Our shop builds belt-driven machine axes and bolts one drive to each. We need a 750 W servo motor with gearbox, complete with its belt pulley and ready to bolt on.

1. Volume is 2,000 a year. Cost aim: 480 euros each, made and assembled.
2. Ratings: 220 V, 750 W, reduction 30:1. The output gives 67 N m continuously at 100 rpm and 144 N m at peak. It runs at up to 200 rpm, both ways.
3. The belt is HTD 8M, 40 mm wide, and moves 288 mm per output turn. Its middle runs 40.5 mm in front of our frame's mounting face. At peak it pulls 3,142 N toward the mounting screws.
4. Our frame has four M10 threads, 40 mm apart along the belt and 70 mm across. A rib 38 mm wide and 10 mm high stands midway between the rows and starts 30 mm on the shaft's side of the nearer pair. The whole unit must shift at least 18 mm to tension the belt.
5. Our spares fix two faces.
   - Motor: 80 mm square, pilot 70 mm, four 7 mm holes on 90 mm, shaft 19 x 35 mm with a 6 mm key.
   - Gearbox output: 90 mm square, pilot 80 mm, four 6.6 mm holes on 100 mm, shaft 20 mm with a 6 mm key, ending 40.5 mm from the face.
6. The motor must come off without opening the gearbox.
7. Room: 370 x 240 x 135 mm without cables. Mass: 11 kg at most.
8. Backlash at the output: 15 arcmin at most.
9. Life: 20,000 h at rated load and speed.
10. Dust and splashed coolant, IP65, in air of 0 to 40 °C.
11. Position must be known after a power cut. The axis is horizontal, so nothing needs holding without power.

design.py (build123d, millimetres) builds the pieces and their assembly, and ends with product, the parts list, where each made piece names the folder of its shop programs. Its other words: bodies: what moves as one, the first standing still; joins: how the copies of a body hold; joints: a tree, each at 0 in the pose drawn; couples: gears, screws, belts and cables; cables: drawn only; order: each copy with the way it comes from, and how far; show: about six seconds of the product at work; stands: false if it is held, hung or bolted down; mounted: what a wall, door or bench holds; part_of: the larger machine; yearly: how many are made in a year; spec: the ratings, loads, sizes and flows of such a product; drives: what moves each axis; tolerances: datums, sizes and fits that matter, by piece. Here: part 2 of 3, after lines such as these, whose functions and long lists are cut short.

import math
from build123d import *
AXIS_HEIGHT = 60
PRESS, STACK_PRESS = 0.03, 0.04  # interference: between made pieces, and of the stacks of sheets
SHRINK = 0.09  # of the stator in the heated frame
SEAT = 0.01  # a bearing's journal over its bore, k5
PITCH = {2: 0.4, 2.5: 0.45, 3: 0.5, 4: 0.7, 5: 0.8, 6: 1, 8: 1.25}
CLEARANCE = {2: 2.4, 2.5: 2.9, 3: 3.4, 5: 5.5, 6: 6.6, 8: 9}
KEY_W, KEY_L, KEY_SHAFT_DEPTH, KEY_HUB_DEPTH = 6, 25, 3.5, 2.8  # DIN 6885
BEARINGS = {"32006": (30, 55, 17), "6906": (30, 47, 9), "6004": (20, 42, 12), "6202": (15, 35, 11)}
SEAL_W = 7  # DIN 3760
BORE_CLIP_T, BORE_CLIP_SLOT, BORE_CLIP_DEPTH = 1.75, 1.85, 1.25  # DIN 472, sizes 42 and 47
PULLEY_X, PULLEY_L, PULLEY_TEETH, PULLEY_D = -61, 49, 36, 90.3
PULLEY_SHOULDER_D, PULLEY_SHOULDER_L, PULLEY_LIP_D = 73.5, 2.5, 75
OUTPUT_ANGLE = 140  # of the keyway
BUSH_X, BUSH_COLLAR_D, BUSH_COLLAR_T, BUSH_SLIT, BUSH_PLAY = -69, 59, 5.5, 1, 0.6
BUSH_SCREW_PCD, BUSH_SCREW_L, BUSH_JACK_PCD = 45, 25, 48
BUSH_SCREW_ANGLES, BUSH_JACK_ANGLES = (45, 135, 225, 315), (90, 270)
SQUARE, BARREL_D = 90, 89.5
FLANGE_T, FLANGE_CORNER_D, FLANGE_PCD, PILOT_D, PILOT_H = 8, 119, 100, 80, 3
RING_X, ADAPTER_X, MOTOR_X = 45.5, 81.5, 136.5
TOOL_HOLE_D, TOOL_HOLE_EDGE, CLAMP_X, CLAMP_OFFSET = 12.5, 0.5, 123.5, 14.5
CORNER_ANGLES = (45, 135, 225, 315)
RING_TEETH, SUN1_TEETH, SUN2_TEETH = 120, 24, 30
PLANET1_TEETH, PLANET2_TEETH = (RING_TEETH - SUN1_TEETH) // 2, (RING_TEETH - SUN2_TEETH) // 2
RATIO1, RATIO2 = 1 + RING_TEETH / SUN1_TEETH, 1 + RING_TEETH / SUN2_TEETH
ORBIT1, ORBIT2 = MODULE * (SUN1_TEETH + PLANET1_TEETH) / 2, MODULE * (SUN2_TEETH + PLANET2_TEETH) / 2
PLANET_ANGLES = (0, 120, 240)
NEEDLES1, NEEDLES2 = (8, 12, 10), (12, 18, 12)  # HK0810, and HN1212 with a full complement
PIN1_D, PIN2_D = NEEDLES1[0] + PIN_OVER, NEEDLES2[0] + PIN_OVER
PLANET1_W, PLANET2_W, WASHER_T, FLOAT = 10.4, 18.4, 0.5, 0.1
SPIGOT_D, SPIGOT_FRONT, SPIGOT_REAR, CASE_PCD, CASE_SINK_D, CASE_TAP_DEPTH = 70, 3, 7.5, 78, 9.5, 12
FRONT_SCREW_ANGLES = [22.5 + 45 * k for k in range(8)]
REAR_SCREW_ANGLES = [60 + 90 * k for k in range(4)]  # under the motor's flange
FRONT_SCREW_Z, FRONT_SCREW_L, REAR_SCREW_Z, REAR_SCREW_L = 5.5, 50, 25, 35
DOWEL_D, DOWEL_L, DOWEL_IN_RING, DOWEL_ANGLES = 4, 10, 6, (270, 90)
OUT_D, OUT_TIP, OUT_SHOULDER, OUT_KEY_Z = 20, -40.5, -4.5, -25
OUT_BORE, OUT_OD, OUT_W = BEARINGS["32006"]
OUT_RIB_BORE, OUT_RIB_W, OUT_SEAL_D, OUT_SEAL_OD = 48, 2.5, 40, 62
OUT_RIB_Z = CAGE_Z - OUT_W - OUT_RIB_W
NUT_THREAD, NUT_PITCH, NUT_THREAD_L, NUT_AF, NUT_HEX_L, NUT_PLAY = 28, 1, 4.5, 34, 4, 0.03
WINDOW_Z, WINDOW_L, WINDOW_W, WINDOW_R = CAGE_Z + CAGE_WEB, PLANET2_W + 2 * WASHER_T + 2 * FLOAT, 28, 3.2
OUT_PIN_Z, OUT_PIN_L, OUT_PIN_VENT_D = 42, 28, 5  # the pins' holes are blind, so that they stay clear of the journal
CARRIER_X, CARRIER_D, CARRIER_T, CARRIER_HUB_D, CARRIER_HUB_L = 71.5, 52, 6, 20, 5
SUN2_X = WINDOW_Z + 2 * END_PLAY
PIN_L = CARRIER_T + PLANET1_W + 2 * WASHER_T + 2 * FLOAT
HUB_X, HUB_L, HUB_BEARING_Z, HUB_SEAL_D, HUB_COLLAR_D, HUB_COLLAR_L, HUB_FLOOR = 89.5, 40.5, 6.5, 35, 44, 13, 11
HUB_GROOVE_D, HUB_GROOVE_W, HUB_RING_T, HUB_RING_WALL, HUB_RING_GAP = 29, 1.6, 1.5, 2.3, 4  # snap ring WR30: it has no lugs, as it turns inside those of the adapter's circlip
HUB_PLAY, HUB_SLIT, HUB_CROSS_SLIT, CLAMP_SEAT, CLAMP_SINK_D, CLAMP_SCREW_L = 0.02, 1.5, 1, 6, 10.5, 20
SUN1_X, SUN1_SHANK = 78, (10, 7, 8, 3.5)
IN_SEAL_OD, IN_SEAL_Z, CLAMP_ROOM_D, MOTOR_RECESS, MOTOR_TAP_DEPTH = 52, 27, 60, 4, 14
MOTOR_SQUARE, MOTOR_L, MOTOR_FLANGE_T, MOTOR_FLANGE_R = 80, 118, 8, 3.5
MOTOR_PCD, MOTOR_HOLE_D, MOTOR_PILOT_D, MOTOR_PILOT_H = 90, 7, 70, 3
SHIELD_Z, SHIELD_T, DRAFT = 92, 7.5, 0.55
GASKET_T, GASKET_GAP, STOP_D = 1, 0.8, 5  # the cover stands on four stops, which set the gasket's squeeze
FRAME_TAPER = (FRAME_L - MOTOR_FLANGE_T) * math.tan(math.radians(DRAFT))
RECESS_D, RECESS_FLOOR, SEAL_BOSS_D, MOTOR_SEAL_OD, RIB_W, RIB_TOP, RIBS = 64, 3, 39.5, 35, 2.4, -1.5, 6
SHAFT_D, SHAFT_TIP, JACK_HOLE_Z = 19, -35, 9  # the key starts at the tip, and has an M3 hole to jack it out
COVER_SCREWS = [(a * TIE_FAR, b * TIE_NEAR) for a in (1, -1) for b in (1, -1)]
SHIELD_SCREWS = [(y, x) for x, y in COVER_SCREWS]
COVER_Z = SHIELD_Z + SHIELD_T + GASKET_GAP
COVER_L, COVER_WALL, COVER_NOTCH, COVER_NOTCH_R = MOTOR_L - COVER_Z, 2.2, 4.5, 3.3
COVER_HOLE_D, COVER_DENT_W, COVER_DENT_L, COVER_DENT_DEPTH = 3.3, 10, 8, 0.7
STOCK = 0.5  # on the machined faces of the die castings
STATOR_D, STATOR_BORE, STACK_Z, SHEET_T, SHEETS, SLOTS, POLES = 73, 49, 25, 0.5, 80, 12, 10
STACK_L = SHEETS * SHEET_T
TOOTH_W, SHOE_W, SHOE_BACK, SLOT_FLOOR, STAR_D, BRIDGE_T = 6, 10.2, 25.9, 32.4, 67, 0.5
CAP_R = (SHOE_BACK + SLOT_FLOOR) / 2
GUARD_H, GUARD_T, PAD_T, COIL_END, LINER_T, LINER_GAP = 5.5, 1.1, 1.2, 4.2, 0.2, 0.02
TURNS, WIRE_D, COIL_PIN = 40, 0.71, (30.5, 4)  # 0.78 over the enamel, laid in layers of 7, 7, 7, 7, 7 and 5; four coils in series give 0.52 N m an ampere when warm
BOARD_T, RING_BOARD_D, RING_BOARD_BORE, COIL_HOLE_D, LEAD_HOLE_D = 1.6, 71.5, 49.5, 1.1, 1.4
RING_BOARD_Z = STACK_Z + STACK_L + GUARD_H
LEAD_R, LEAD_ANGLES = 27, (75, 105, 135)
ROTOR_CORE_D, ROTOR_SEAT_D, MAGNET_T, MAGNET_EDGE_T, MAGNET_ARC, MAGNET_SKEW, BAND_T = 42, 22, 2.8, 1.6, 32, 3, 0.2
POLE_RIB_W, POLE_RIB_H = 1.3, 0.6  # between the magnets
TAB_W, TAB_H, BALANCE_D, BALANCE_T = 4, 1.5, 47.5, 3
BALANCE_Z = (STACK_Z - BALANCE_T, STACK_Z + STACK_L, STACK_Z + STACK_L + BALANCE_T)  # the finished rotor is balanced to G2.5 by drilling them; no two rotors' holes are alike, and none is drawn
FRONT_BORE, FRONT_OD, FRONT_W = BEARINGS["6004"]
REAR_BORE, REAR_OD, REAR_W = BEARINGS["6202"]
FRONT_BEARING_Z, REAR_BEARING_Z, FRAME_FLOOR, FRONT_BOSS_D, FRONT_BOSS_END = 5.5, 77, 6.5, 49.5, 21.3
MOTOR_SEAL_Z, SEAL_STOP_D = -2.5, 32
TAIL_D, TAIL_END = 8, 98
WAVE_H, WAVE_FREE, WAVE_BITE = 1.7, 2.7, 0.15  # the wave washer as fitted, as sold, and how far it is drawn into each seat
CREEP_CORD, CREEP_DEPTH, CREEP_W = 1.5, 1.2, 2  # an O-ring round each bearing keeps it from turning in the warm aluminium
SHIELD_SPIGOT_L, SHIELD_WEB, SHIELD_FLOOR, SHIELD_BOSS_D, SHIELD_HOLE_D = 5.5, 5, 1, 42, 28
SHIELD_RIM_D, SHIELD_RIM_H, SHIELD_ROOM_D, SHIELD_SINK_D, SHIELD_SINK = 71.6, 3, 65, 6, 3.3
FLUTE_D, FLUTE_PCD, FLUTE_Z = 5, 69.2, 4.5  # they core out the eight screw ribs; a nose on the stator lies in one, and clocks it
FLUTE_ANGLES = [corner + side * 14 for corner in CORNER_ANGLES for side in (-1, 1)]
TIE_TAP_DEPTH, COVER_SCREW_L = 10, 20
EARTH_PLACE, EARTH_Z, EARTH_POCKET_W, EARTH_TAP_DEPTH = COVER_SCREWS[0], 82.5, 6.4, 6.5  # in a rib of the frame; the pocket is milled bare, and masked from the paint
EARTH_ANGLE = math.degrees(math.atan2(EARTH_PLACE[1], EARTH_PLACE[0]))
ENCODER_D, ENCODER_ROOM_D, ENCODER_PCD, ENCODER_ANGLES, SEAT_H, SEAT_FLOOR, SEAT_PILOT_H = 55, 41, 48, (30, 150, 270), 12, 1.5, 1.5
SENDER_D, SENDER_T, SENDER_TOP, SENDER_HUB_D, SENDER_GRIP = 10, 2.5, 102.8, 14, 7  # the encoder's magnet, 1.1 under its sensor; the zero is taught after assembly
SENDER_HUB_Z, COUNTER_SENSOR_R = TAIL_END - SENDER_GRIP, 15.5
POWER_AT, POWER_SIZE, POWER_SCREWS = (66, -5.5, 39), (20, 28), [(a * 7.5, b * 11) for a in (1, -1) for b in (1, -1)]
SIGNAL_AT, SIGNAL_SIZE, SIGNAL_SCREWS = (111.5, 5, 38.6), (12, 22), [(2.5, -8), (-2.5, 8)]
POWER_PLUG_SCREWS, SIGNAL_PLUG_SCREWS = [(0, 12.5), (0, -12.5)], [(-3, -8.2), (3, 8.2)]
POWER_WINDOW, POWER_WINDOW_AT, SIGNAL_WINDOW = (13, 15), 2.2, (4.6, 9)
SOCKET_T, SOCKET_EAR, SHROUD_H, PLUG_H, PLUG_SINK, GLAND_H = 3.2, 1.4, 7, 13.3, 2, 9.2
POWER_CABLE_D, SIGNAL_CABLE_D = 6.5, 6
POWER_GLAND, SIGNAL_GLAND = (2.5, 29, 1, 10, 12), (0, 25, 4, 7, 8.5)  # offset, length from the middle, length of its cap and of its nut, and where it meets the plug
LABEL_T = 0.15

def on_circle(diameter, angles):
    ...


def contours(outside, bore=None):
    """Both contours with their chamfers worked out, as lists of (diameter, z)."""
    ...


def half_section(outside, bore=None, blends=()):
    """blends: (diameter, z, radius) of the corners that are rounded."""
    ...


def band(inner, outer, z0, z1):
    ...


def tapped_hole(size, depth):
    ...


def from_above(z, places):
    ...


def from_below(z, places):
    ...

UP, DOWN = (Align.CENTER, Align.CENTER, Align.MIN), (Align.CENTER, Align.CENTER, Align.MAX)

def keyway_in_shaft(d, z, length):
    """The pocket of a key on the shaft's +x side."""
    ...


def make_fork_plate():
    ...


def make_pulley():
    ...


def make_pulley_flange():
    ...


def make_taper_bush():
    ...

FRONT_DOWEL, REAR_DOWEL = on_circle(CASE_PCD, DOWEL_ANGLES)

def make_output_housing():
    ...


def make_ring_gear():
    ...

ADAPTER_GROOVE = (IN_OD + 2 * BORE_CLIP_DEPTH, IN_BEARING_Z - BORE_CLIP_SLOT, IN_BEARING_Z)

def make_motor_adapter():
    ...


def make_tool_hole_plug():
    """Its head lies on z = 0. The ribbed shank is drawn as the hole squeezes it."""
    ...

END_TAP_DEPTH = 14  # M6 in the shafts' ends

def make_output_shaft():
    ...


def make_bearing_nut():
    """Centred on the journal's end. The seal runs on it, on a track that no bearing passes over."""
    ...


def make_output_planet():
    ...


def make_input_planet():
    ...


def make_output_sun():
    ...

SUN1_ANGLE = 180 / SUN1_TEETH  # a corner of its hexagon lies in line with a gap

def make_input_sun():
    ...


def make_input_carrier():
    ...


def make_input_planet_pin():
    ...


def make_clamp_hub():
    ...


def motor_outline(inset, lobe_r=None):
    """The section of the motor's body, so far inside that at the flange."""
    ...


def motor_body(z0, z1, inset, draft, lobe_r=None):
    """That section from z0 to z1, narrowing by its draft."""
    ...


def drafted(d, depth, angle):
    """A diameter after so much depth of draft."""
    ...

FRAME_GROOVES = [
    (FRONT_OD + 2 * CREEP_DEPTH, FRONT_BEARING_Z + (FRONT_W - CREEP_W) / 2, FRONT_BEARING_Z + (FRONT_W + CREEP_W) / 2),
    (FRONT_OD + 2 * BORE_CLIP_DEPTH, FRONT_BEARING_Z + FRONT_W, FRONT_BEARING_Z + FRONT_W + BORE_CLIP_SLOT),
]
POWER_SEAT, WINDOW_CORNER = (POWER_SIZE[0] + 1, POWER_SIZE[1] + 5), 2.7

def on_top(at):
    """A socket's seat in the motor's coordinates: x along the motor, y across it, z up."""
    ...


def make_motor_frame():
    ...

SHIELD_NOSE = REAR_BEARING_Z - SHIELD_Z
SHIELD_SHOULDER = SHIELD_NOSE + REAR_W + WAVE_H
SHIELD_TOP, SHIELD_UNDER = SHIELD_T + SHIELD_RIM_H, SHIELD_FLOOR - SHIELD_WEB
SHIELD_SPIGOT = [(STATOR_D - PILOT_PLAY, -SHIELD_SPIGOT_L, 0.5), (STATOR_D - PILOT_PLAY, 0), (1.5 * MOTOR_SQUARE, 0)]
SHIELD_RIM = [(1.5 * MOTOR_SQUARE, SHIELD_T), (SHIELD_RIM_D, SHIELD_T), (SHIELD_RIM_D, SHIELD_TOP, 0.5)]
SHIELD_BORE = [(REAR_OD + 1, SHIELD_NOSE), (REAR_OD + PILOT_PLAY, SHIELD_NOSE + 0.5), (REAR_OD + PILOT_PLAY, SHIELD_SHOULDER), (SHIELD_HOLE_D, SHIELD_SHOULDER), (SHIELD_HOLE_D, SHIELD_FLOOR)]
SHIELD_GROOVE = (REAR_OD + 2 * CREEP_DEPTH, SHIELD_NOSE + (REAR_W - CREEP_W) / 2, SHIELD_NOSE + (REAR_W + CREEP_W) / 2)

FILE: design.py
def shield_casting():
    under = [
        (drafted(SHIELD_BOSS_D, SHIELD_UNDER - SHIELD_NOSE, 2), SHIELD_NOSE),
        (SHIELD_BOSS_D, SHIELD_UNDER, 1),
        (SHIELD_ROOM_D, SHIELD_UNDER, 0.8),
        (SHIELD_ROOM_D + 0.6, -SHIELD_SPIGOT_L),
        (STATOR_D + STOCK, -SHIELD_SPIGOT_L),
        (STATOR_D + 2 * STOCK, 0),
        (SHIELD_RIM_D + 2 * STOCK, SHIELD_T),
        (SHIELD_RIM_D + STOCK, SHIELD_TOP),
    ]
    room = [
        (REAR_OD - STOCK, SHIELD_NOSE),
        (drafted(REAR_OD - STOCK, REAR_W, 3), SHIELD_SHOULDER - STOCK),
        (0, SHIELD_SHOULDER - STOCK),
        (0, SHIELD_FLOOR),
        (drafted(SHIELD_ROOM_D, SHIELD_TOP, 3), SHIELD_FLOOR, 1.5),
        (SHIELD_ROOM_D, SHIELD_TOP),
    ]
    with BuildPart() as casting:
        add(motor_body(-STOCK, SHIELD_T + STOCK, FRAME_TAPER - 0.1, 1.7))
        Cylinder(SHIELD_ROOM_D / 2 + 1, 4 * SHIELD_T, mode=Mode.SUBTRACT)
        revolve(half_section(under, room), Axis.Z)
    return casting.part


def make_rear_shield():
    spigot, rim = contours(SHIELD_SPIGOT)[0], contours(SHIELD_RIM)[0]
    with BuildPart() as shield:
        add(shield_casting())
        revolve(half_section([(spigot[-1][0], -SHIELD_SPIGOT_L), spigot[-1]], spigot[:-1]), Axis.Z, mode=Mode.SUBTRACT)
        revolve(half_section([rim[0], (rim[0][0], SHIELD_TOP)], rim[1:]), Axis.Z, mode=Mode.SUBTRACT)
        revolve(half_section(SHIELD_BORE), Axis.Z, mode=Mode.SUBTRACT)
        revolve(band(0, *SHIELD_GROOVE), Axis.Z, mode=Mode.SUBTRACT)
        with from_above(SHIELD_T, SHIELD_SCREWS):
            CounterBoreHole(CLEARANCE[3] / 2, SHIELD_SINK_D / 2, SHIELD_SINK)
        with Locations(*COVER_SCREWS):
            Hole(3 / 2)
        with Locations(*on_circle(ENCODER_PCD, ENCODER_ANGLES)):
            Hole(2.5 / 2)
    return shield.part


COVER_INSET = FRAME_TAPER + 0.1
GASKET_HOLE_D, GASKET_EYE_D = SHIELD_RIM_D + 0.4, STOP_D + 0.4
SIGNAL_IN_COVER = (SIGNAL_AT[0] - COVER_Z, *SIGNAL_AT[1:])
SIGNAL_PILOT_D, SIGNAL_PILOT_DEPTH, SIGNAL_BOSS_DEPTH = 1.7, 7.2, 8.5  # blind, so that no water passes


def cover_corners(grow):
    """The four corners round the cover's screws, open to the outside."""
    r = COVER_NOTCH_R + grow
    with BuildSketch() as corners:
        for x, y in COVER_SCREWS:
            with Locations((x + math.copysign(10 - r, x), y + math.copysign(10 - r, y))):
                RectangleRounded(20, 20, r)
    return corners.sketch


def cover_room():
    """What the mould's core forms."""
    deep, step = COVER_L - COVER_WALL, COVER_L - COVER_NOTCH - COVER_WALL
    with BuildPart() as room:
        add(motor_body(0, deep, COVER_INSET + COVER_WALL, DRAFT, 0.8))
        fillet(room.edges().group_by(Axis.Z)[-1], 0.6)
        extrude(cover_corners(0.5), deep, taper=-1, mode=Mode.SUBTRACT)
        extrude(Pos(0, 0, step) * cover_corners(COVER_WALL), COVER_L, taper=-1, mode=Mode.SUBTRACT)
        with BuildSketch(Plane.XY.offset(step / 2)):
            with Locations(*[(SIGNAL_AT[1] + across, SIGNAL_AT[2]) for _, across in SIGNAL_SCREWS]):
                RectangleRounded(4.4, 2 * SIGNAL_BOSS_DEPTH, 1.5)
        extrude(amount=COVER_L, taper=-1, mode=Mode.SUBTRACT)
    return room.part


def cover_slide():
    """What the mould's slide forms: the encoder socket's seat, window and screw holes."""
    with BuildPart() as slide:
        with BuildSketch(on_top(SIGNAL_IN_COVER)):
            with Locations((1, 0)):
                RectangleRounded(SIGNAL_SIZE[0] + 2.6, SIGNAL_SIZE[1] + 0.6, 1.5)
        extrude(amount=MOTOR_SQUARE / 2, taper=-1)
        with BuildSketch(on_top(SIGNAL_IN_COVER)):
            RectangleRounded(*SIGNAL_WINDOW, 1)
        extrude(amount=-4, taper=1)
        with BuildSketch(on_top(SIGNAL_IN_COVER)):
            with Locations(*SIGNAL_SCREWS):
                Circle(SIGNAL_PILOT_D / 2)
        extrude(amount=-SIGNAL_PILOT_DEPTH)
    return slide.part


def cover_skin():
    with BuildPart() as skin:
        add(motor_body(0, COVER_L, COVER_INSET, DRAFT))
        chamfer(skin.edges().group_by(Axis.Z)[-1], 0.5)
        extrude(Pos(0, 0, COVER_L - COVER_NOTCH) * cover_corners(0), COVER_NOTCH, taper=-1, mode=Mode.SUBTRACT)
        with BuildSketch(Plane.XY.offset(COVER_L - COVER_DENT_L)):
            with GridLocations(MOTOR_SQUARE - 2 * (COVER_INSET + COVER_DENT_DEPTH) + 4, 0, 2, 1):
                Rectangle(4, COVER_DENT_W)
        extrude(amount=COVER_DENT_L, taper=-1, mode=Mode.SUBTRACT)
        with BuildSketch():
            with Locations(*COVER_SCREWS):
                Circle(COVER_HOLE_D / 2)
        extrude(amount=COVER_L, taper=-DRAFT, mode=Mode.SUBTRACT)
        with BuildSketch():
            with Locations(*COVER_SCREWS):
                Circle(STOP_D / 2)
                Circle(COVER_HOLE_D / 2, mode=Mode.SUBTRACT)
        extrude(amount=-GASKET_GAP)
    return skin.part


def make_encoder_cover():
    with BuildPart() as cover:
        add(cover_skin())
        add(cover_room(), mode=Mode.SUBTRACT)
        add(cover_slide(), mode=Mode.SUBTRACT)
    return cover.part


def make_motor_gasket():
    with BuildPart() as gasket:
        with BuildSketch():
            add(motor_outline(COVER_INSET + 0.1))
            Circle(GASKET_HOLE_D / 2, mode=Mode.SUBTRACT)
            with Locations(*COVER_SCREWS):
                Circle(GASKET_EYE_D / 2, mode=Mode.SUBTRACT)
        extrude(amount=GASKET_T)
    return gasket.part


SLOT_HALF = math.radians(180 / SLOTS)
TOOTH_ANGLES = [360 / SLOTS * k for k in range(SLOTS)]


def tooth_bars(d):
    with BuildSketch() as bars:
        with PolarLocations(0, SLOTS):
            Rectangle(d, TOOTH_W, align=(Align.MIN, Align.CENTER))
        Circle(d / 2, mode=Mode.INTERSECT)
    return bars.sketch


def make_stator_lamination():
    with BuildPart() as sheet:
        with BuildSketch():
            Circle(STATOR_BORE / 2 + BRIDGE_T)
            with PolarLocations(0, SLOTS):
                Rectangle(SHOE_BACK, SHOE_W, align=(Align.MIN, Align.CENTER))
            add(tooth_bars(STAR_D))
            Circle(STATOR_BORE / 2, mode=Mode.SUBTRACT)
        extrude(amount=SHEET_T)
    return sheet.part


def make_yoke_lamination():
    with BuildPart() as sheet:
        with BuildSketch():
            Circle((STATOR_D + SHRINK) / 2)
            with Locations(*on_circle(FLUTE_PCD, FLUTE_ANGLES[:1])):
                Circle(FLUTE_D / 2)
            RegularPolygon(SLOT_FLOOR, SLOTS, major_radius=False, rotation=180 / SLOTS, mode=Mode.SUBTRACT)
            add(tooth_bars(STAR_D - STACK_PRESS), mode=Mode.SUBTRACT)
        extrude(amount=SHEET_T)
    return sheet.part


def make_insulator():
    """A coil is wound over two of them, one for each end of its tooth. The outer guard passes through the yoke's notch."""
    half, guard = SLOT_FLOOR - CAP_R, STAR_D / 2 - SLOT_FLOOR - 0.2
    with BuildPart() as cap:
        Box(2 * half + 0.6, TOOTH_W, PAD_T, align=UP)
        fillet(cap.edges().filter_by(Axis.X).group_by(Axis.Z)[-1], 1)
        with BuildSketch():
            with Locations((-half - GUARD_T / 2, 0)):
                Rectangle(GUARD_T, SHOE_W - 0.2)
            with Locations((half + guard / 2, 0)):
                Rectangle(guard, TOOTH_W - 0.4)
        extrude(amount=GUARD_H, taper=0.6)
    return cap.part


def slot_room(inset):
    """The half slot on the +y side of the tooth on +x, so far inside the iron and the slot's middle."""
    edge = (inset + LINER_GAP) / math.cos(SLOT_HALF)
    inner, outer = SHOE_BACK + inset, SLOT_FLOOR - inset
    return [(inner, TOOTH_W / 2 + inset), (outer, TOOTH_W / 2 + inset), *[(x, x * math.tan(SLOT_HALF) - edge) for x in (outer, inner)]]


def make_slot_liner():
    """Lies between a coil's side and the iron, and is folded over it toward the next coil."""
    with BuildPart() as liner:
        with BuildSketch():
            Polygon(*slot_room(0), align=None)
            Polygon(*slot_room(LINER_T), align=None, mode=Mode.SUBTRACT)
        extrude(amount=STACK_L / 2 + PAD_T - LINER_T, both=True)
    return liner.part


def make_coil():
    length, pin_top = STACK_L + 2 * PAD_T, STACK_L / 2 + GUARD_H + BOARD_T + 0.4
    with BuildPart() as coil:
        for x, y in slot_room(LINER_T)[2:]:
            with BuildSketch(Plane.YZ.offset(x)):
                RectangleRounded(2 * y, length + 2 * COIL_END, COIL_END)
        loft(ruled=True)
        with BuildSketch(Plane.YZ):
            RectangleRounded(TOOTH_W + 2 * LINER_T, length, LINER_T)
        extrude(amount=STATOR_D, mode=Mode.SUBTRACT)
        with from_above(pin_top, [COIL_PIN, (COIL_PIN[0], -COIL_PIN[1])]):
            Cylinder(WIRE_D / 2, COIL_END + 1, align=DOWN)
    return coil.part


def coil_pins():
    """Start and end of each coil."""
    r, turn = math.hypot(*COIL_PIN), math.degrees(math.atan2(COIL_PIN[1], COIL_PIN[0]))
    return [on_circle(2 * r, (a - turn, a + turn)) for a in TOOTH_ANGLES]


def make_connection_board():
    with BuildPart() as board:
        with BuildSketch():
            Circle(RING_BOARD_D / 2)
            Circle(RING_BOARD_BORE / 2, mode=Mode.SUBTRACT)
            with Locations(*sum(coil_pins(), [])):
                Circle(COIL_HOLE_D / 2, mode=Mode.SUBTRACT)
            with Locations(*on_circle(2 * LEAD_R, LEAD_ANGLES)):
                Circle(LEAD_HOLE_D / 2, mode=Mode.SUBTRACT)
        extrude(amount=BOARD_T)
    return board.part


SEAT_END = BALANCE_Z[-1] + BALANCE_T + 1
SHAFT_OUTSIDE = [
    (SHAFT_D, SHAFT_TIP, 0.6),
    (SHAFT_D, MOTOR_SEAL_Z + SEAL_W - 1),  # the seal's track is smaller than the bearing's bore, which passes clear of it
    (FRONT_BORE + SEAT, FRONT_BEARING_Z),
    (FRONT_BORE + SEAT, FRONT_BEARING_Z + FRONT_W),
    (FRONT_BORE + 6, FRONT_BEARING_Z + FRONT_W),
    (FRONT_BORE + 6, STACK_Z - BALANCE_T),
    (ROTOR_SEAT_D, STACK_Z - BALANCE_T),
    (ROTOR_SEAT_D, SEAT_END, 0.5),
    (REAR_BORE + 3.5, SEAT_END),
    (REAR_BORE + 3.5, REAR_BEARING_Z),
    (REAR_BORE + SEAT, REAR_BEARING_Z),
    (REAR_BORE + SEAT, REAR_BEARING_Z + REAR_W + 0.5, 0.5),
    (TAIL_D + PRESS, REAR_BEARING_Z + REAR_W + 0.5),
    (TAIL_D + PRESS, TAIL_END, 0.5),
]


def make_motor_shaft():
    with BuildPart() as shaft:
        revolve(half_section(SHAFT_OUTSIDE), Axis.Z)
        add(keyway_in_shaft(SHAFT_D, SHAFT_TIP, 2 * KEY_L), mode=Mode.SUBTRACT)
        with BuildSketch(Plane.YZ.offset(ROTOR_SEAT_D / 2 - TAB_H - 0.1)):
            with Locations((0, (STACK_Z + SEAT_END + TAB_W) / 2)):
                SlotCenterToCenter(SEAT_END + TAB_W - STACK_Z, TAB_W, rotation=90)
        extrude(amount=TAB_W, mode=Mode.SUBTRACT)
        with from_below(SHAFT_TIP, [(0, 0)]):
            add(tapped_hole(6, END_TAP_DEPTH), mode=Mode.SUBTRACT)
    return shaft.part


ROTOR_BORE = ROTOR_SEAT_D - STACK_PRESS


def make_rotor_lamination():
    """The ribs stand half the skew off the tab, so that the sheets of the second row, turned over, give all of it."""
    with BuildPart() as sheet:
        with BuildSketch():
            Circle(ROTOR_CORE_D / 2)
            with PolarLocations(ROTOR_CORE_D / 2, POLES, 180 / POLES - MAGNET_SKEW / 2):
                RectangleRounded(2 * POLE_RIB_H, POLE_RIB_W, SHEET_T / 2)
            Circle(ROTOR_BORE / 2, mode=Mode.SUBTRACT)
            with Locations((ROTOR_SEAT_D / 2, 0)):
                Rectangle(2 * TAB_H, TAB_W - 0.1)  # keys it to the shaft
        extrude(amount=SHEET_T)
    return sheet.part


BALANCE_RING = [(BALANCE_D, 0, 0.3), (BALANCE_D, BALANCE_T, 0.3)], [(ROTOR_SEAT_D - PRESS, 0, 0.5), (ROTOR_SEAT_D - PRESS, BALANCE_T, 0.5)]


def make_balance_ring():
    with BuildPart() as ring:
        revolve(half_section(*BALANCE_RING), Axis.Z)
    return ring.part


def make_magnet():
    with BuildPart() as magnet:
        with BuildSketch():
            with BuildLine():
                seat = on_circle(ROTOR_CORE_D, (-MAGNET_ARC / 2, 0, MAGNET_ARC / 2))
                edge = on_circle(ROTOR_CORE_D + 2 * MAGNET_EDGE_T, (-MAGNET_ARC / 2, MAGNET_ARC / 2))
                ThreePointArc(*seat)
                ThreePointArc(edge[0], (ROTOR_CORE_D / 2 + MAGNET_T, 0), edge[1])
                Line(seat[0], edge[0])
                Line(seat[2], edge[1])
            make_face()
        extrude(amount=STACK_L / 2)
    return magnet.part


def tube(inner, outer, length):
    with BuildPart() as piece:
        revolve(band(inner, outer, 0, length), Axis.Z)
    return piece.part


def make_rotor_band():
    return tube(ROTOR_CORE_D + 2 * MAGNET_T, ROTOR_CORE_D + 2 * (MAGNET_T + BAND_T), STACK_L)


SEAT_OUTSIDE = [(SHIELD_HOLE_D - 0.1, -SEAT_PILOT_H, 0.4), (SHIELD_HOLE_D - 0.1, 0), (ENCODER_D, 0, 0.3), (ENCODER_D, SEAT_H, 0.3)]
SEAT_BORE = [(SENDER_HUB_D + 2, -SEAT_PILOT_H), (SENDER_HUB_D + 2, SEAT_FLOOR), (ENCODER_ROOM_D, SEAT_FLOOR), (ENCODER_ROOM_D, SEAT_H, 0.3)]


def make_encoder_seat():
    with BuildPart() as seat:
        revolve(half_section(SEAT_OUTSIDE, SEAT_BORE), Axis.Z)
        with Locations(*on_circle(ENCODER_PCD, ENCODER_ANGLES)):
            Hole(CLEARANCE[2.5] / 2)
    return seat.part


SENDER_HUB_L, SENDER_SEAT_D, SENDER_VENT_D = SENDER_TOP - SENDER_HUB_Z, SENDER_D + 0.05, 3
SENDER_HUB_OUTSIDE = [(SENDER_HUB_D, 0, 0.3), (SENDER_HUB_D, SENDER_HUB_L, 0.3)]
SENDER_HUB_BORE = [
    (TAIL_D, 0, 0.4),
    (TAIL_D, SENDER_GRIP),
    (SENDER_VENT_D, SENDER_GRIP),
    (SENDER_VENT_D, SENDER_HUB_L - SENDER_T),
    (SENDER_SEAT_D, SENDER_HUB_L - SENDER_T),
    (SENDER_SEAT_D, SENDER_HUB_L, 0.3),
]


def make_encoder_hub():
    with BuildPart() as hub:
        revolve(half_section(SENDER_HUB_OUTSIDE, SENDER_HUB_BORE), Axis.Z)
    return hub.part


def make_encoder_magnet():
    with BuildPart() as magnet:
        revolve(half_section([(SENDER_D, 0, 0.2), (SENDER_D, SENDER_T, 0.2)]), Axis.Z)
    return magnet.part


ENCODER_HOLE_D, ENCODER_PLUG_Y = 2.7, 21.5


def make_encoder_board():
    with BuildPart() as board:
        Cylinder(ENCODER_D / 2, BOARD_T, align=UP)
        with Locations(*on_circle(ENCODER_PCD, ENCODER_ANGLES)):
            Hole(ENCODER_HOLE_D / 2)
    return board.part


# ---------------------------------------------------------------- sockets and plugs: x along the motor, z up from the seat

POWER_SHROUD, SIGNAL_SHROUD = (13, 16), (8, 11)
POWER_CONTACTS = [(3.5, y) for y in (4.8, 1.6, -1.6, -4.8)]
POWER_LEADS = [(6.9, y) for _, y in POWER_CONTACTS]  # crimped inside the socket, they leave it insulated, behind the connection board
LEAD_D, FOOT_H, FOOT_PLAY = 1.4, 2.2, 0.3  # the socket's foot fills the frame's window, and keeps the leads off its edge
SIGNAL_CONTACTS = [(1.2, y) for y in (-3, -1, 1, 3)] + [(-1.2, y) for y in (-2, 0, 2)]


def socket(size, screws, plug_screws, shroud, contacts, contact):
    with BuildPart() as body:
        with BuildSketch():
            RectangleRounded(*size, 1.5)
            with Locations(*plug_screws):
                Circle(2.7)
        extrude(amount=SOCKET_T)
        with from_above(SOCKET_T, screws):
            CounterBoreHole(CLEARANCE[2] / 2, 2.25, SOCKET_T - SOCKET_EAR)
        with Locations(*plug_screws):
            Hole(2 / 2)
        with BuildSketch(Plane.XY.offset(SOCKET_T)):
            RectangleRounded(*shroud, 1.5)
            RectangleRounded(shroud[0] - 2, shroud[1] - 2, 0.6, mode=Mode.SUBTRACT)
            with Locations((shroud[0] / 2, shroud[1] / 4)):
                Rectangle(1.2, 1.2)  # the key
        extrude(amount=SHROUD_H)
        with from_above(SOCKET_T, contacts):
            Box(*contact, SHROUD_H - 1, align=UP)
    return body.part


def make_power_socket():
    with BuildPart() as body:
        add(socket(POWER_SIZE, POWER_SCREWS, POWER_PLUG_SCREWS, POWER_SHROUD, POWER_CONTACTS, (2.3, 0.6)))
        with BuildSketch():
            with Locations((POWER_WINDOW_AT, 0)):
                RectangleRounded(*[side - FOOT_PLAY for side in POWER_WINDOW], WINDOW_CORNER)
            with Locations(*POWER_LEADS):
                Circle(LEAD_D / 2 + 0.05, mode=Mode.SUBTRACT)
        extrude(amount=-FOOT_H)
    return body.part


def make_encoder_socket():
    with BuildPart() as body:
        add(socket(SIGNAL_SIZE, SIGNAL_SCREWS, SIGNAL_PLUG_SCREWS, SIGNAL_SHROUD, SIGNAL_CONTACTS, (0.6, 0.6)))
        with from_above(0, SIGNAL_CONTACTS):
            Box(0.6, 0.6, 1, align=DOWN)
    return body.part


def plug(outline, screws, shroud, gland, cable_d):
    offset, length, cap, nut, root = gland
    nose = Plane((-length, offset, GLAND_H), (0, 1, 0), (1, 0, 0))
    with BuildPart() as body:
        extrude(outline, PLUG_H)
        chamfer(body.edges().group_by(Axis.Z)[-1], 0.5)
        with BuildSketch(nose):
            Circle(4.5)
        extrude(amount=length - root + 1)
        with BuildSketch(nose.offset(cap)):
            RegularPolygon(5.7, 6, major_radius=False)
            Circle(6.3, mode=Mode.INTERSECT)
        extrude(amount=nut)  # the gland's nut
        with BuildSketch(nose.offset(cap + nut + 0.6)):
            Circle(5.2)
        extrude(amount=length - root - cap - nut + 0.4)  # its collar
        with BuildSketch(nose):
            Circle(cable_d / 2 + 0.05)
        extrude(amount=4, mode=Mode.SUBTRACT)
        with BuildSketch():
            RectangleRounded(shroud[0] + 0.2, shroud[1] + 0.2, 1.5)
            with Locations((shroud[0] / 2, shroud[1] / 4)):
                Rectangle(1.5, 1.5)
        extrude(amount=SHROUD_H + 0.2, mode=Mode.SUBTRACT)
        with BuildSketch(Plane.XY.offset(PLUG_H)):
            for place in screws:
                SlotCenterPoint(Vector(place) * 1.5, place, 4.6)
        extrude(amount=-PLUG_SINK, mode=Mode.SUBTRACT)  # the screws' heads lie in open notches
        with Locations(*screws):
            Hole(CLEARANCE[2] / 2)
    return body.part


def make_power_plug():
    with BuildSketch() as outline:
        RectangleRounded(2 * POWER_GLAND[-1], POWER_SIZE[1] - 10, 2)
        RectangleRounded(POWER_SIZE[0] - 6, POWER_SIZE[1] + 2, 2.5)
        fillet(outline.vertices().filter_by(lambda v: abs(v.X) < POWER_SIZE[0] / 2 - 2 and abs(v.Y) < POWER_SIZE[1] / 2 - 4), 2)
    return plug(outline.sketch, POWER_PLUG_SCREWS, POWER_SHROUD, POWER_GLAND, POWER_CABLE_D)


def make_encoder_plug():
    with BuildSketch() as outline:
        RectangleRounded(*SIGNAL_SIZE, 1.5)
        with Locations((-SIGNAL_GLAND[-1], 0)):
            RectangleRounded(6, 11, 1.5, align=(Align.MIN, Align.CENTER))
    return plug(outline.sketch, SIGNAL_PLUG_SCREWS, SIGNAL_SHROUD, SIGNAL_GLAND, SIGNAL_CABLE_D)


TAG_T, TAG_L = 0.7, 10


def make_earth_terminal():
    with BuildPart() as tag:
        with BuildSketch():
            Circle(2.8)
            Rectangle(TAG_L, 3, align=(Align.MAX, Align.CENTER))
            Circle(1.6, mode=Mode.SUBTRACT)
        extrude(amount=TAG_T)
        with BuildSketch(Plane.YZ.offset(-TAG_L)):
            with Locations((0, 1.6)):
                Circle(1.55)
                Circle(0.85, mode=Mode.SUBTRACT)
        extrude(amount=4.5)
    return tag.part


def label(width, height, corner):
    with BuildPart() as film:
        with BuildSketch():
            RectangleRounded(width, height, corner)
        extrude(amount=LABEL_T)
    return film.part


def make_nameplate():
    return label(57, 36.5, 2)


def make_warning_label():
    return label(13.5, 26, 1)


def make_gearbox_label():
    return label(31, 49.5, 2)


def make_inspection_sticker():
    return tube(0, 12, LABEL_T)


SLEEVE_L = 58


def make_marker_sleeve():
    return tube(POWER_CABLE_D + 0.1, POWER_CABLE_D + 0.8, SLEEVE_L)


# ---------------------------------------------------------------- standard parts

CAP_HEADS = {2.5: (4.5, 2), 3: (5.5, 2.5), 5: (8.5, 4), 6: (10, 5), 8: (13, 6)}  # ISO 4762: head, key

def cap_screw(size, length):
    head, key = CAP_HEADS[size]
    with BuildPart() as screw:
        revolve(half_section([(size, -length, 0.1 * size), (size, 0), (head, 0), (head, size, 0.1 * size)]), Axis.Z)
        with BuildSketch(Plane.XY.offset(size)):
            RegularPolygon(key / 2, 6, major_radius=False)
        extrude(amount=-0.55 * size, mode=Mode.SUBTRACT)
    return screw.part


def pan_screw(size, length, head, height, point=0.24):
    with BuildPart() as screw:
        revolve(half_section([(size - min(2 * point, 0.8 * size), -length), (size, point - length), (size, 0), (head, 0), (head, height)]), Axis.Z)
        fillet(screw.edges().group_by(Axis.Z)[-1], 0.5 * height)
        with Locations((0, 0, height)):
            for turn in (0, 90):
                Box(0.5 * head, 0.12 * head, 0.6 * height, rotation=(0, 0, turn), align=DOWN, mode=Mode.SUBTRACT)
    return screw.part


def dowel(d, length, edge=0.4):
    with BuildPart() as pin:
        revolve(half_section([(d, 0, edge), (d, length, edge)]), Axis.Z)
    return pin.part


def ball_row(name):
    """Pitch diameter, ball diameter, and the rings' chamfer."""
    bore, outer, width = BEARINGS[name]
    return (bore + outer) / 2, 0.28 * (outer - bore), 0.04 * width + 0.1


def inner_ring(name):
    (bore, outer, width), (pitch, ball, edge) = BEARINGS[name], ball_row(name)
    shoulder = bore + 0.32 * (outer - bore)
    with BuildPart() as ring:
        revolve(half_section([(shoulder, 0), (shoulder, width)], [(bore, 0, edge), (bore, width, edge)]), Axis.Z)
        with Locations((0, 0, width / 2)):
            Torus(pitch / 2, ball / 2 + 0.03, mode=Mode.SUBTRACT)
    return ring.part


def outer_ring(name):
    """With the balls, their cage and both seals."""
    (bore, outer, width), (pitch, ball, edge) = BEARINGS[name], ball_row(name)
    lip, shoulder = bore + 0.32 * (outer - bore) + 0.1, outer - 0.32 * (outer - bore)
    seal = [(shoulder, 0), (shoulder, 0.3), (lip, 0.3), (lip, 0.3 + 0.06 * width), (shoulder, 0.3 + 0.06 * width)]
    with BuildPart() as ring:
        revolve(half_section([(outer, 0, edge), (outer, width, edge)], seal + [(d, width - z) for d, z in seal[::-1]]), Axis.Z)
        with Locations((0, 0, width / 2)), PolarLocations(pitch / 2, 2 * int(0.9 * pitch / ball), 10):
            Sphere(ball / 2)
        revolve(band(pitch - 0.4 * ball, pitch + 0.4 * ball, (width - 0.8 * ball) / 2, (width + 0.8 * ball) / 2), Axis.Z)
    return ring.part


TAPER_CUP_W, ROLLERS, ROLLER_D, ROLLER_L, ROLLER_Z, CUP_ANGLE, ROLLER_LEAN, APEX = 13, 19, 5.9, 11.6, 8, 16, 14, -76.8  # 32006; its cones meet at the apex


def raceway(angle, z):
    return 2 * (z - APEX) * math.tan(math.radians(angle))


def taper_outer_ring():
    """Its thick end lies on z = 0."""
    with BuildPart() as ring:
        revolve(half_section([(OUT_OD, 0, 1), (OUT_OD, TAPER_CUP_W, 0.2)], [(raceway(CUP_ANGLE, z) + 0.08, z) for z in (0, TAPER_CUP_W)]), Axis.Z)
    return ring.part


def taper_inner_ring():
    """With the rollers and their cage."""
    half, along = CUP_ANGLE - ROLLER_LEAN, (ROLLER_Z - APEX) / math.cos(math.radians(ROLLER_LEAN))
    ends = (ROLLER_Z - ROLLER_L / 2, ROLLER_Z + ROLLER_L / 2)
    small, large = [(raceway(ROLLER_LEAN - half, z) + 0.1, z) for z in ends]
    ribs = [(small[0] + 1.2, 0), (small[0] + 1.2, small[1]), small, large, (large[0] + 3.6, large[1]), (large[0] + 3.6, OUT_W)]
    cage = [[(raceway(ROLLER_LEAN, z) + over * ROLLER_D, z) for z in (ends[0] - 1, ends[1] + 1)] for over in (0.4, 0.16)]
    with BuildPart() as ring:
        revolve(half_section(ribs, [(OUT_BORE, 0, 0.2), (OUT_BORE, OUT_W, 1)]), Axis.Z)
        with Locations(*[Rot(0, 0, 360 * k / ROLLERS) * Pos(0, 0, APEX) * Rot(0, ROLLER_LEAN, 0) * Pos(0, 0, along) for k in range(ROLLERS)]):
            Cone(*[(along + end * ROLLER_L / 2) * math.tan(math.radians(half)) for end in (-1, 1)], ROLLER_L)
        revolve(half_section(*cage), Axis.Z)
    return ring.part


NEEDLE_SIZES = {NEEDLES1: (1.5, 0.5, 15), NEEDLES2: (2, 1, 21)}  # needle, the cup's wall, and the number of needles


def needle_cup(size):
    (bore, outer, width), (needle, wall, _) = size, NEEDLE_SIZES[size]
    with BuildPart() as cup:
        Cylinder(outer / 2, width)
        fillet(cup.edges().filter_by(GeomType.CIRCLE), 0.8 * wall)
        Cylinder(outer / 2 - wall, width - 2 * wall, mode=Mode.SUBTRACT)
        Cylinder(bore / 2 + 0.2 * needle, width, mode=Mode.SUBTRACT)
    return Pos(0, 0, width / 2) * cup.part


def needle_set(size):
    (bore, _, width), (needle, wall, count) = size, NEEDLE_SIZES[size]
    middle, room = (bore + needle) / 2, width - 2 * wall
    with BuildPart() as needles:
        Cylinder(middle + 0.25 * needle, room - 0.2)  # the cage, or the grease that keeps a full complement in place
        Cylinder(middle - 0.2 * needle, room, mode=Mode.SUBTRACT)
        with PolarLocations(middle, count):
            Cylinder(needle / 2 - 0.01, room - 0.4 * needle - 0.6)
    return Pos(0, 0, width / 2) * needles.part


def shaft_seal(bore, outer):
    """The air side lies on z = 0."""
    r, h, w = bore / 2, (outer - bore) / 2, SEAL_W
    case = [(0.93, 0), (1, 0.1), (1, 0.9), (0.93, 1), (0.76, 1), (0.72, 0.95), (0.72, 0.28)]
    lip = [(0.3, 0.28), (0.25, 0.42), (0.3, 0.56), (0.3, 0.76), (0.36, 0.8), (0.36, 0.88), (0.3, 0.95), (0.23, 0.95), (0, 0.72), (0.205, 0.28), (0.22, 0)]
    with BuildPart() as seal:
        with BuildSketch(Plane.XZ):
            Polygon(*[(r + a * h, b * w) for a, b in case], *[(r + a * w, b * w) for a, b in lip], align=None)
            with Locations((r + 0.34 * w, 0.66 * w)):
                Circle(0.07 * w)  # garter spring
        revolve(axis=Axis.Z)
    return seal.part


def bore_circlip(groove, lug, width, gap, hole=2.5):
    outer = groove / 2
    reach, across = outer - lug + hole, gap / 2 + hole
    turn = math.asin(across / reach)
    with BuildPart() as ring:
        with BuildSketch():
            Circle(outer + width)
            with Locations((0, -0.2 * width)):
                Circle(outer - 0.8 * width, mode=Mode.SUBTRACT)
            with Locations(Rot(0, 0, math.degrees(turn)) * Pos(-gap / 4, -outer)):
                Rectangle(2 * hole + gap / 2, 2 * lug)
            mirror(about=Plane.YZ)
            Circle(outer, mode=Mode.INTERSECT)
            Rectangle(gap, 2 * outer, align=(Align.CENTER, Align.MAX), mode=Mode.SUBTRACT)
            with Locations(*[(side * across, -reach * math.cos(turn)) for side in (-1, 1)]):
                Circle(hole / 2, mode=Mode.SUBTRACT)
        extrude(amount=BORE_CLIP_T)
    return ring.part


def make_hub_circlip():
    with BuildPart() as ring:
        with BuildSketch():
            Circle(HUB_GROOVE_D / 2 + HUB_RING_WALL)
            Circle(HUB_GROOVE_D / 2, mode=Mode.SUBTRACT)
            Rectangle(HUB_RING_GAP, HUB_GROOVE_D, align=(Align.CENTER, Align.MAX), mode=Mode.SUBTRACT)
        extrude(amount=HUB_RING_T)
    return ring.part


def make_wave_washer(outer=34.6, inner=29, thickness=0.4):
    wave, turns = (WAVE_H - thickness) / 2 + WAVE_BITE, [math.radians(10 * k) for k in range(36)]
    rims = [Edge.make_spline([(d / 2 * math.cos(a), d / 2 * math.sin(a), wave + wave * math.cos(3 * a)) for a in turns], periodic=True) for d in (inner, outer)]
    with BuildPart() as washer:
        extrude(Face.make_surface_from_curves(*rims), thickness, dir=(0, 0, 1))
    return washer.part


def o_ring(bore, cord):
    with BuildPart() as ring:
        Torus((bore + cord) / 2, cord / 2)
    return ring.part


LOCK_WASHER = (3.1, 6.2, 0.8)  # DIN 127, pressed flat


def make_earth_washer():
    with BuildPart() as washer:
        revolve(band(*LOCK_WASHER[:2], 0, LOCK_WASHER[2]), Axis.Z)
        with Locations(Pos(LOCK_WASHER[1] / 2, 0, LOCK_WASHER[2] / 2) * Rot(30, 0, 0)):
            Box(LOCK_WASHER[1] / 2 + 1, 0.25, 4 * LOCK_WASHER[2], mode=Mode.SUBTRACT)
    return washer.part


def parallel_key(length):
    with BuildPart() as key:
        with BuildSketch():
            SlotOverall(length, KEY_W)
        extrude(amount=KEY_W)
        levels = key.edges().group_by(Axis.Z)
        chamfer(levels[0] + levels[-1], 0.3)
    return key.part


def make_motor_key():
    """Form C; its square end lies on x = 0."""
    with BuildPart() as key:
        add(parallel_key(2 * KEY_L))
        split(bisect_by=Plane.YZ)
        with Locations((JACK_HOLE_Z, 0)):
            Hole(3 / 2)
    return key.part


# ---------------------------------------------------------------- assembly

CENTRE_LINE = Location(Plane((0, 0, AXIS_HEIGHT), (0, 1, 0), (1, 0, 0)))
FLIP = Rot(180, 0, 0)
CARRIER_ANGLE = OUTPUT_ANGLE * RATIO2 % 360
PLANET1_X, PLANET2_X = CARRIER_X + CARRIER_T + WASHER_T + FLOAT, WINDOW_Z + WASHER_T + FLOAT
PINS1, PINS2 = on_circle(2 * ORBIT1, [CARRIER_ANGLE + a for a in PLANET_ANGLES]), on_circle(2 * ORBIT2, [OUTPUT_ANGLE + a for a in PLANET_ANGLES])
POLE_ANGLES = [360 / POLES * k + side * MAGNET_SKEW / 2 for side in (-1, 1) for k in range(POLES)]
SLEEVE_FROM, SLEEVE_WAY = Vector(172, 9, 154.5), Vector(58, 14, -4).normalized()


def at(x, angle=0, place=(0, 0)):
    """On the centre line at x, or at a place beside it, turned by angle."""
    return CENTRE_LINE * Pos(*place, x) * Rot(0, 0, angle)


def in_motor(z, angle=0, place=(0, 0)):
    return at(MOTOR_X + z, angle, place)


def in_keyway(d, z):
    return Location(Plane((d / 2 - KEY_SHAFT_DEPTH, 0, z), (0, 0, 1), (1, 0, 0)))


def on_seat(seat, height=0, place=(0, 0)):
    return Pos(MOTOR_X + seat[0] + place[0], seat[1] + place[1], AXIS_HEIGHT + seat[2] + height)


def on_frame(z, side):
    half = drafted(MOTOR_SQUARE, z - MOTOR_FLANGE_T, DRAFT) / 2
    return Pos(MOTOR_X + z, 0, AXIS_HEIGHT) * Rot(side, 0, 0) * Pos(0, 0, half) * Rot(0, DRAFT, 0)


def planet_places(x, carrier_angle, pins, teeth):
    return [at(x, (carrier_angle + a) * (1 - RING_TEETH / teeth), pin) for a, pin in zip(PLANET_ANGLES, pins)]


if __name__ == "__main__":
    pulley_flange, output_planet, input_planet, planet_pin = make_pulley_flange(), make_output_planet(), make_input_planet(), make_input_planet_pin()
    stator_sheet, yoke_sheet, rotor_sheet = make_stator_lamination(), make_yoke_lamination(), make_rotor_lamination()
    insulator, liner, coil, magnet, balance_ring = make_insulator(), make_slot_liner(), make_coil(), make_magnet(), make_balance_ring()
    bush_screw, plate_screw, motor_screw = cap_screw(8, BUSH_SCREW_L), cap_screw(6, 16), cap_screw(6, 20)
    front_screw, rear_screw, case_dowel = cap_screw(5, FRONT_SCREW_L), cap_screw(5, REAR_SCREW_L), dowel(DOWEL_D, DOWEL_L)
    shield_screw, cover_screw, encoder_screw = cap_screw(3, 10), cap_screw(3, COVER_SCREW_L), cap_screw(2.5, 18)
    socket_screw, plug_screw, tapping_screw = pan_screw(2, 4, 4, 1.6), pan_screw(2, 14, 4, 1.6), pan_screw(2.2, 8, 4.2, 1.8, 1.7)
    main_inner, main_outer, output_pin = taper_inner_ring(), taper_outer_ring(), dowel(PIN2_D, OUT_PIN_L)
    cup1, needles1, washer1 = needle_cup(NEEDLES1), needle_set(NEEDLES1), tube(NEEDLES1[0] + 0.1, 14, WASHER_T)
    cup2, needles2, washer2 = needle_cup(NEEDLES2), needle_set(NEEDLES2), tube(NEEDLES2[0] + 0.1, 20, WASHER_T)
    main_bearings = [at(OUT_RIB_Z) * FLIP, at(OUT_RIB_Z + OUT_RIB_W)]
    rows1 = [at(PLANET1_X + (PLANET1_W - NEEDLES1[2]) / 2, 0, pin) for pin in PINS1]
    rows2 = [at(PLANET2_X + (PLANET2_W - NEEDLES2[2]) / 2, 0, pin) for pin in PINS2]
    stack_ends = [in_motor(z, a) * Pos(CAP_R, 0, 0) * way for z, way in ((STACK_Z, FLIP), (STACK_Z + STACK_L, Pos())) for a in TOOTH_ANGLES]
    rotor_stack = [in_motor(STACK_Z + k * SHEET_T) * (Pos(0, 0, SHEET_T) * FLIP if k >= SHEETS / 2 else Pos()) for k in range(SHEETS)]
    poles = [in_motor(STACK_Z + k // POLES * STACK_L / 2, angle) for k, angle in enumerate(POLE_ANGLES)]
    encoder_z = SHIELD_Z + SHIELD_FLOOR + SEAT_H
    earth = in_motor(EARTH_Z, EARTH_ANGLE, EARTH_PLACE)
    adapter_side = Pos(0, -SQUARE / 2, AXIS_HEIGHT) * Rot(90, 0, 0)

    assembly = Compound(children=[
        at(0) * make_fork_plate(),  # Fork plate-1
        at(PULLEY_X, OUTPUT_ANGLE) * make_pulley(),  # Pulley-1
        at(PULLEY_X + PULLEY_SHOULDER_L) * FLIP * pulley_flange,  # Pulley flange-1
        at(PULLEY_X + PULLEY_L - PULLEY_SHOULDER_L) * pulley_flange,  # Pulley flange-2
        at(BUSH_X, OUTPUT_ANGLE) * make_taper_bush(),  # Taper bush-1
        *[at(BUSH_X, OUTPUT_ANGLE) * Pos(*p) * FLIP * bush_screw for p in on_circle(BUSH_SCREW_PCD, BUSH_SCREW_ANGLES)],  # Bush screw
        *[at(FLANGE_T, 0, p) * plate_screw for p in on_circle(FLANGE_PCD, CORNER_ANGLES)],  # Plate screw
        at(0) * make_output_housing(),  # Output housing-1
        at(RING_X) * make_ring_gear(),  # Ring gear-1
        at(ADAPTER_X) * make_motor_adapter(),  # Motor adapter-1
        *[at(FRONT_SCREW_Z, 0, p) * FLIP * front_screw for p in on_circle(CASE_PCD, FRONT_SCREW_ANGLES)],  # Front case screw
        *[at(ADAPTER_X + REAR_SCREW_Z, 0, p) * rear_screw for p in on_circle(CASE_PCD, REAR_SCREW_ANGLES)],  # Rear case screw
        at(RING_X + DOWEL_IN_RING - DOWEL_L, 0, FRONT_DOWEL) * case_dowel,  # Case dowel-1
        at(ADAPTER_X - DOWEL_IN_RING, 0, REAR_DOWEL) * case_dowel,  # Case dowel-2
        at(0, OUTPUT_ANGLE) * make_output_shaft(),  # Output shaft-1
        at(0, OUTPUT_ANGLE) * in_keyway(OUT_D, OUT_KEY_Z) * parallel_key(KEY_L),  # Shaft key-1
        at(-PILOT_H) * shaft_seal(OUT_SEAL_D, OUT_SEAL_OD),  # Output seal-1
        *[place * main_inner for place in main_bearings],  # Output bearing inner ring
        *[place * main_outer for place in main_bearings],  # Output bearing outer ring
        at(OUT_SHOULDER, OUTPUT_ANGLE) * make_bearing_nut(),  # Bearing nut-1
        *[place * output_planet for place in planet_places(PLANET2_X, OUTPUT_ANGLE, PINS2, PLANET2_TEETH)],  # Output planet
        *[at(OUT_PIN_Z, 0, pin) * output_pin for pin in PINS2],  # Output planet pin
        *[place * cup2 for place in rows2],  # Output needle cup
        *[place * needles2 for place in rows2],  # Output needles
        *[at(x, 0, pin) * washer2 for pin in PINS2 for x in (WINDOW_Z, WINDOW_Z + WINDOW_L - WASHER_T)],  # Output thrust washer
        at(CARRIER_X, CARRIER_ANGLE) * make_input_carrier(),  # Input carrier-1
        at(SUN2_X, CARRIER_ANGLE) * make_output_sun(),  # Output sun gear-1
        *[place * input_planet for place in planet_places(PLANET1_X, CARRIER_ANGLE, PINS1, PLANET1_TEETH)],  # Input planet
        *[at(CARRIER_X, 0, pin) * planet_pin for pin in PINS1],  # Input planet pin
        *[place * cup1 for place in rows1],  # Input needle cup
        *[place * needles1 for place in rows1],  # Input needles
        *[at(CARRIER_X + z, 0, pin) * washer1 for pin in PINS1 for z in (CARRIER_T, PIN_L - WASHER_T)],  # Input thrust washer
        at(SUN1_X, SUN1_ANGLE) * make_input_sun(),  # Input sun gear-1
        at(HUB_X) * make_clamp_hub(),  # Clamp hub-1
        at(CLAMP_X, 0, (-CLAMP_OFFSET, CLAMP_SEAT)) * Rot(-90, 0, 0) * cap_screw(6, CLAMP_SCREW_L),  # Clamp screw-1
        at(CLAMP_X, 0, (-CLAMP_OFFSET, SQUARE / 2)) * Rot(-90, 0, 0) * make_tool_hole_plug(),  # Tool hole plug-1
        at(HUB_X + HUB_BEARING_Z) * inner_ring("6906"),  # Input bearing inner ring-1
        at(HUB_X + HUB_BEARING_Z) * outer_ring("6906"),  # Input bearing outer ring-1
        at(HUB_X + HUB_BEARING_Z - BORE_CLIP_T) * bore_circlip(ADAPTER_GROOVE[0], 6.4, 4.4, 7.3),  # Adapter circlip-1
        at(HUB_X + HUB_BEARING_Z - HUB_RING_T) * make_hub_circlip(),  # Hub circlip-1
        at(ADAPTER_X + IN_SEAL_Z + SEAL_W) * FLIP * shaft_seal(HUB_SEAL_D, IN_SEAL_OD),  # Input seal-1
        Pos(119.5, 0, 0.5) * adapter_side * make_gearbox_label(),  # Gearbox label-1
        Pos(128.5, 0, -33) * adapter_side * make_inspection_sticker(),  # Inspection sticker-1
        in_motor(0) * make_motor_frame(),  # Motor frame-1
        *[in_motor(MOTOR_FLANGE_T, 0, p) * motor_screw for p in on_circle(MOTOR_PCD, CORNER_ANGLES)],  # Motor screw
        *[in_motor(STACK_Z + k * SHEET_T) * stator_sheet for k in range(SHEETS)],  # Stator lamination
        *[in_motor(STACK_Z + k * SHEET_T) * yoke_sheet for k in range(SHEETS)],  # Yoke lamination
        *[place * insulator for place in stack_ends],  # Insulator
        *[in_motor(STACK_Z + STACK_L / 2, a) * side * liner for a in TOOTH_ANGLES for side in (Pos(), FLIP)],  # Slot liner
        *[in_motor(STACK_Z + STACK_L / 2, a) * coil for a in TOOTH_ANGLES],  # Stator coil
        in_motor(RING_BOARD_Z) * make_connection_board(),  # Connection board-1
        in_motor(0) * make_motor_shaft(),  # Motor shaft-1
        in_motor(0) * in_keyway(SHAFT_D, SHAFT_TIP) * make_motor_key(),  # Motor key-1
        *[place * rotor_sheet for place in rotor_stack],  # Rotor lamination
        *[in_motor(z) * balance_ring for z in BALANCE_Z],  # Balance ring
        *[place * magnet for place in poles],  # Rotor magnet
        in_motor(STACK_Z) * make_rotor_band(),  # Rotor band-1
        in_motor(FRONT_BEARING_Z) * inner_ring("6004"),  # Front bearing inner ring-1
        in_motor(FRONT_BEARING_Z) * outer_ring("6004"),  # Front bearing outer ring-1
        in_motor(FRONT_BEARING_Z + FRONT_W / 2) * o_ring(FRONT_OD - 0.5, CREEP_CORD),  # Front O-ring-1
        in_motor(FRONT_BEARING_Z + FRONT_W) * bore_circlip(FRAME_GROOVES[1][0], 5.9, 4.1, 7.1),  # Motor circlip-1
        in_motor(REAR_BEARING_Z) * inner_ring("6202"),  # Rear bearing inner ring-1
        in_motor(REAR_BEARING_Z) * outer_ring("6202"),  # Rear bearing outer ring-1
        in_motor(REAR_BEARING_Z + REAR_W - WAVE_BITE) * make_wave_washer(),  # Wave washer-1
        in_motor(REAR_BEARING_Z + REAR_W / 2) * o_ring(REAR_OD - 0.5, CREEP_CORD),  # Rear O-ring-1
        in_motor(MOTOR_SEAL_Z) * shaft_seal(SHAFT_D, MOTOR_SEAL_OD),  # Motor seal-1
        in_motor(SHIELD_Z) * make_rear_shield(),  # Rear shield-1
        *[in_motor(SHIELD_Z + SHIELD_T - SHIELD_SINK, 0, p) * shield_screw for p in SHIELD_SCREWS],  # Shield screw
        earth * make_earth_terminal(),  # Earth terminal-1
        earth * Pos(0, 0, TAG_T) * make_earth_washer(),  # Earth washer-1
        earth * Pos(0, 0, TAG_T + LOCK_WASHER[2]) * cap_screw(3, 6),  # Earth screw-1
        in_motor(SHIELD_Z + SHIELD_FLOOR) * make_encoder_seat(),  # Encoder seat-1
        in_motor(SENDER_HUB_Z) * make_encoder_hub(),  # Encoder hub-1
        in_motor(SENDER_TOP - SENDER_T) * make_encoder_magnet(),  # Encoder magnet-1
        in_motor(encoder_z) * make_encoder_board(),  # Encoder board-1
        *[in_motor(encoder_z + BOARD_T, 0, p) * encoder_screw for p in on_circle(ENCODER_PCD, ENCODER_ANGLES)],  # Encoder screw
        in_motor(COVER_Z - (GASKET_T + GASKET_GAP) / 2) * make_motor_gasket(),  # Motor gasket-1
        in_motor(COVER_Z) * make_encoder_cover(),  # Encoder cover-1
        *[in_motor(MOTOR_L - COVER_NOTCH, 0, p) * cover_screw for p in COVER_SCREWS],  # Cover screw
        on_seat(POWER_AT) * make_power_socket(),  # Power socket-1
        *[on_seat(POWER_AT, SOCKET_EAR, p) * socket_screw for p in POWER_SCREWS],  # Power socket screw
        on_seat(SIGNAL_AT) * make_encoder_socket(),  # Encoder socket-1
        *[on_seat(SIGNAL_AT, SOCKET_EAR, p) * tapping_screw for p in SIGNAL_SCREWS],  # Encoder socket screw
        on_seat(POWER_AT, SOCKET_T) * make_power_plug(),  # Power plug-1
        on_seat(SIGNAL_AT, SOCKET_T) * make_encoder_plug(),  # Encoder plug-1
        *[on_seat(seat, SOCKET_T + PLUG_H - PLUG_SINK, p) * plug_screw for seat, places in ((POWER_AT, POWER_PLUG_SCREWS), (SIGNAL_AT, SIGNAL_PLUG_SCREWS)) for p in places],  # Plug screw
        on_frame(51, 90) * make_nameplate(),  # Nameplate-1
        on_frame(15, 0) * make_warning_label(),  # Warning label-1
        Location(Plane(SLEEVE_FROM, z_dir=SLEEVE_WAY)) * make_marker_sleeve(),  # Marker sleeve-1
    ])


# ---------------------------------------------------------------- product

BLUE, BLACK = "#1c3274 paint", "#1d1b1c paint"
X, BACK, TOP = [1, 0, 0], [-1, 0, 0], [0, 0, 1]


def made(name, material, finish, **more):
    return {name: {"folder": name.lower().replace(" ", "_"), "material": material, "finish": finish, **more}}


def bought(name, what, material=None, finish=None, grams=None, **more):
    words = {"bought": what, "material": material, "finish": finish, "grams": grams, **more}
    return {name: {word: value for word, value in words.items() if value is not None}}


def screw(name, what):
    return bought(name, what, finish="blackened steel")


def bearing(name, what, material=None, finish=None, grams=(None, None)):
    return {**bought(f"{name} inner ring", what, material, finish, grams[0]), **bought(f"{name} outer ring", what, material, finish, grams[1])}


def copies(name, count, first=1):
    return [f"{name}-{k}" for k in range(first, first + count)]


def rings(name, k=1):
    return [f"{name} inner ring-{k}", f"{name} outer ring-{k}"]


def put(names, way=None, travel=None, **more):
    step = {"put": [names] if isinstance(names, str) else names, **more}
    return {**step, "from": way, "travel": travel} if way else step


def group(name, *steps):
    return {"group": name, "steps": list(steps)}


def outward(angle):
    return [0, *on_circle(2, [angle])[0]]


def point(x, place=(0, 0)):
    return [x, place[0], AXIS_HEIGHT + place[1]]


def hinge(name, on, x, place=(0, 0)):
    return {"name": name, "type": "hinge", "on": on, "moves": name, "at": point(x, place), "axis": X}


def inserts(places):
    return [{"male": False, "d": 2, "pitch": PITCH[2], "from": [*p, SOCKET_T], "to": [*p, 0]} for p in places]


def nut_thread(male, z):
    return [{"male": male, "d": NUT_THREAD, "pitch": NUT_PITCH, "from": [0, 0, z], "to": [0, 0, z + NUT_THREAD_L]}]


def cable(d, finish, *points):
    return {"d": d, "finish": finish, "through": [["frame", *[list(v) for v in p]] if isinstance(p, list) else ["frame", list(p)] for p in points]}


def gland_mouth(seat, gland, depth):
    return [on_seat(seat, SOCKET_T + GLAND_H, (depth - gland[1], gland[0])).position, BACK]


def inside(x, y, z, way=None):
    """A point of a lead, and its way there, in the motor's coordinates."""
    place = tuple(point(MOTOR_X + z, (x, y)))
    return [place, (way[2], way[0], way[1])] if way else place


LEAD_BEND, LOOP_Y, LOOP_Z, HARNESS_D = 4.5, 31.5, 81, 1.6
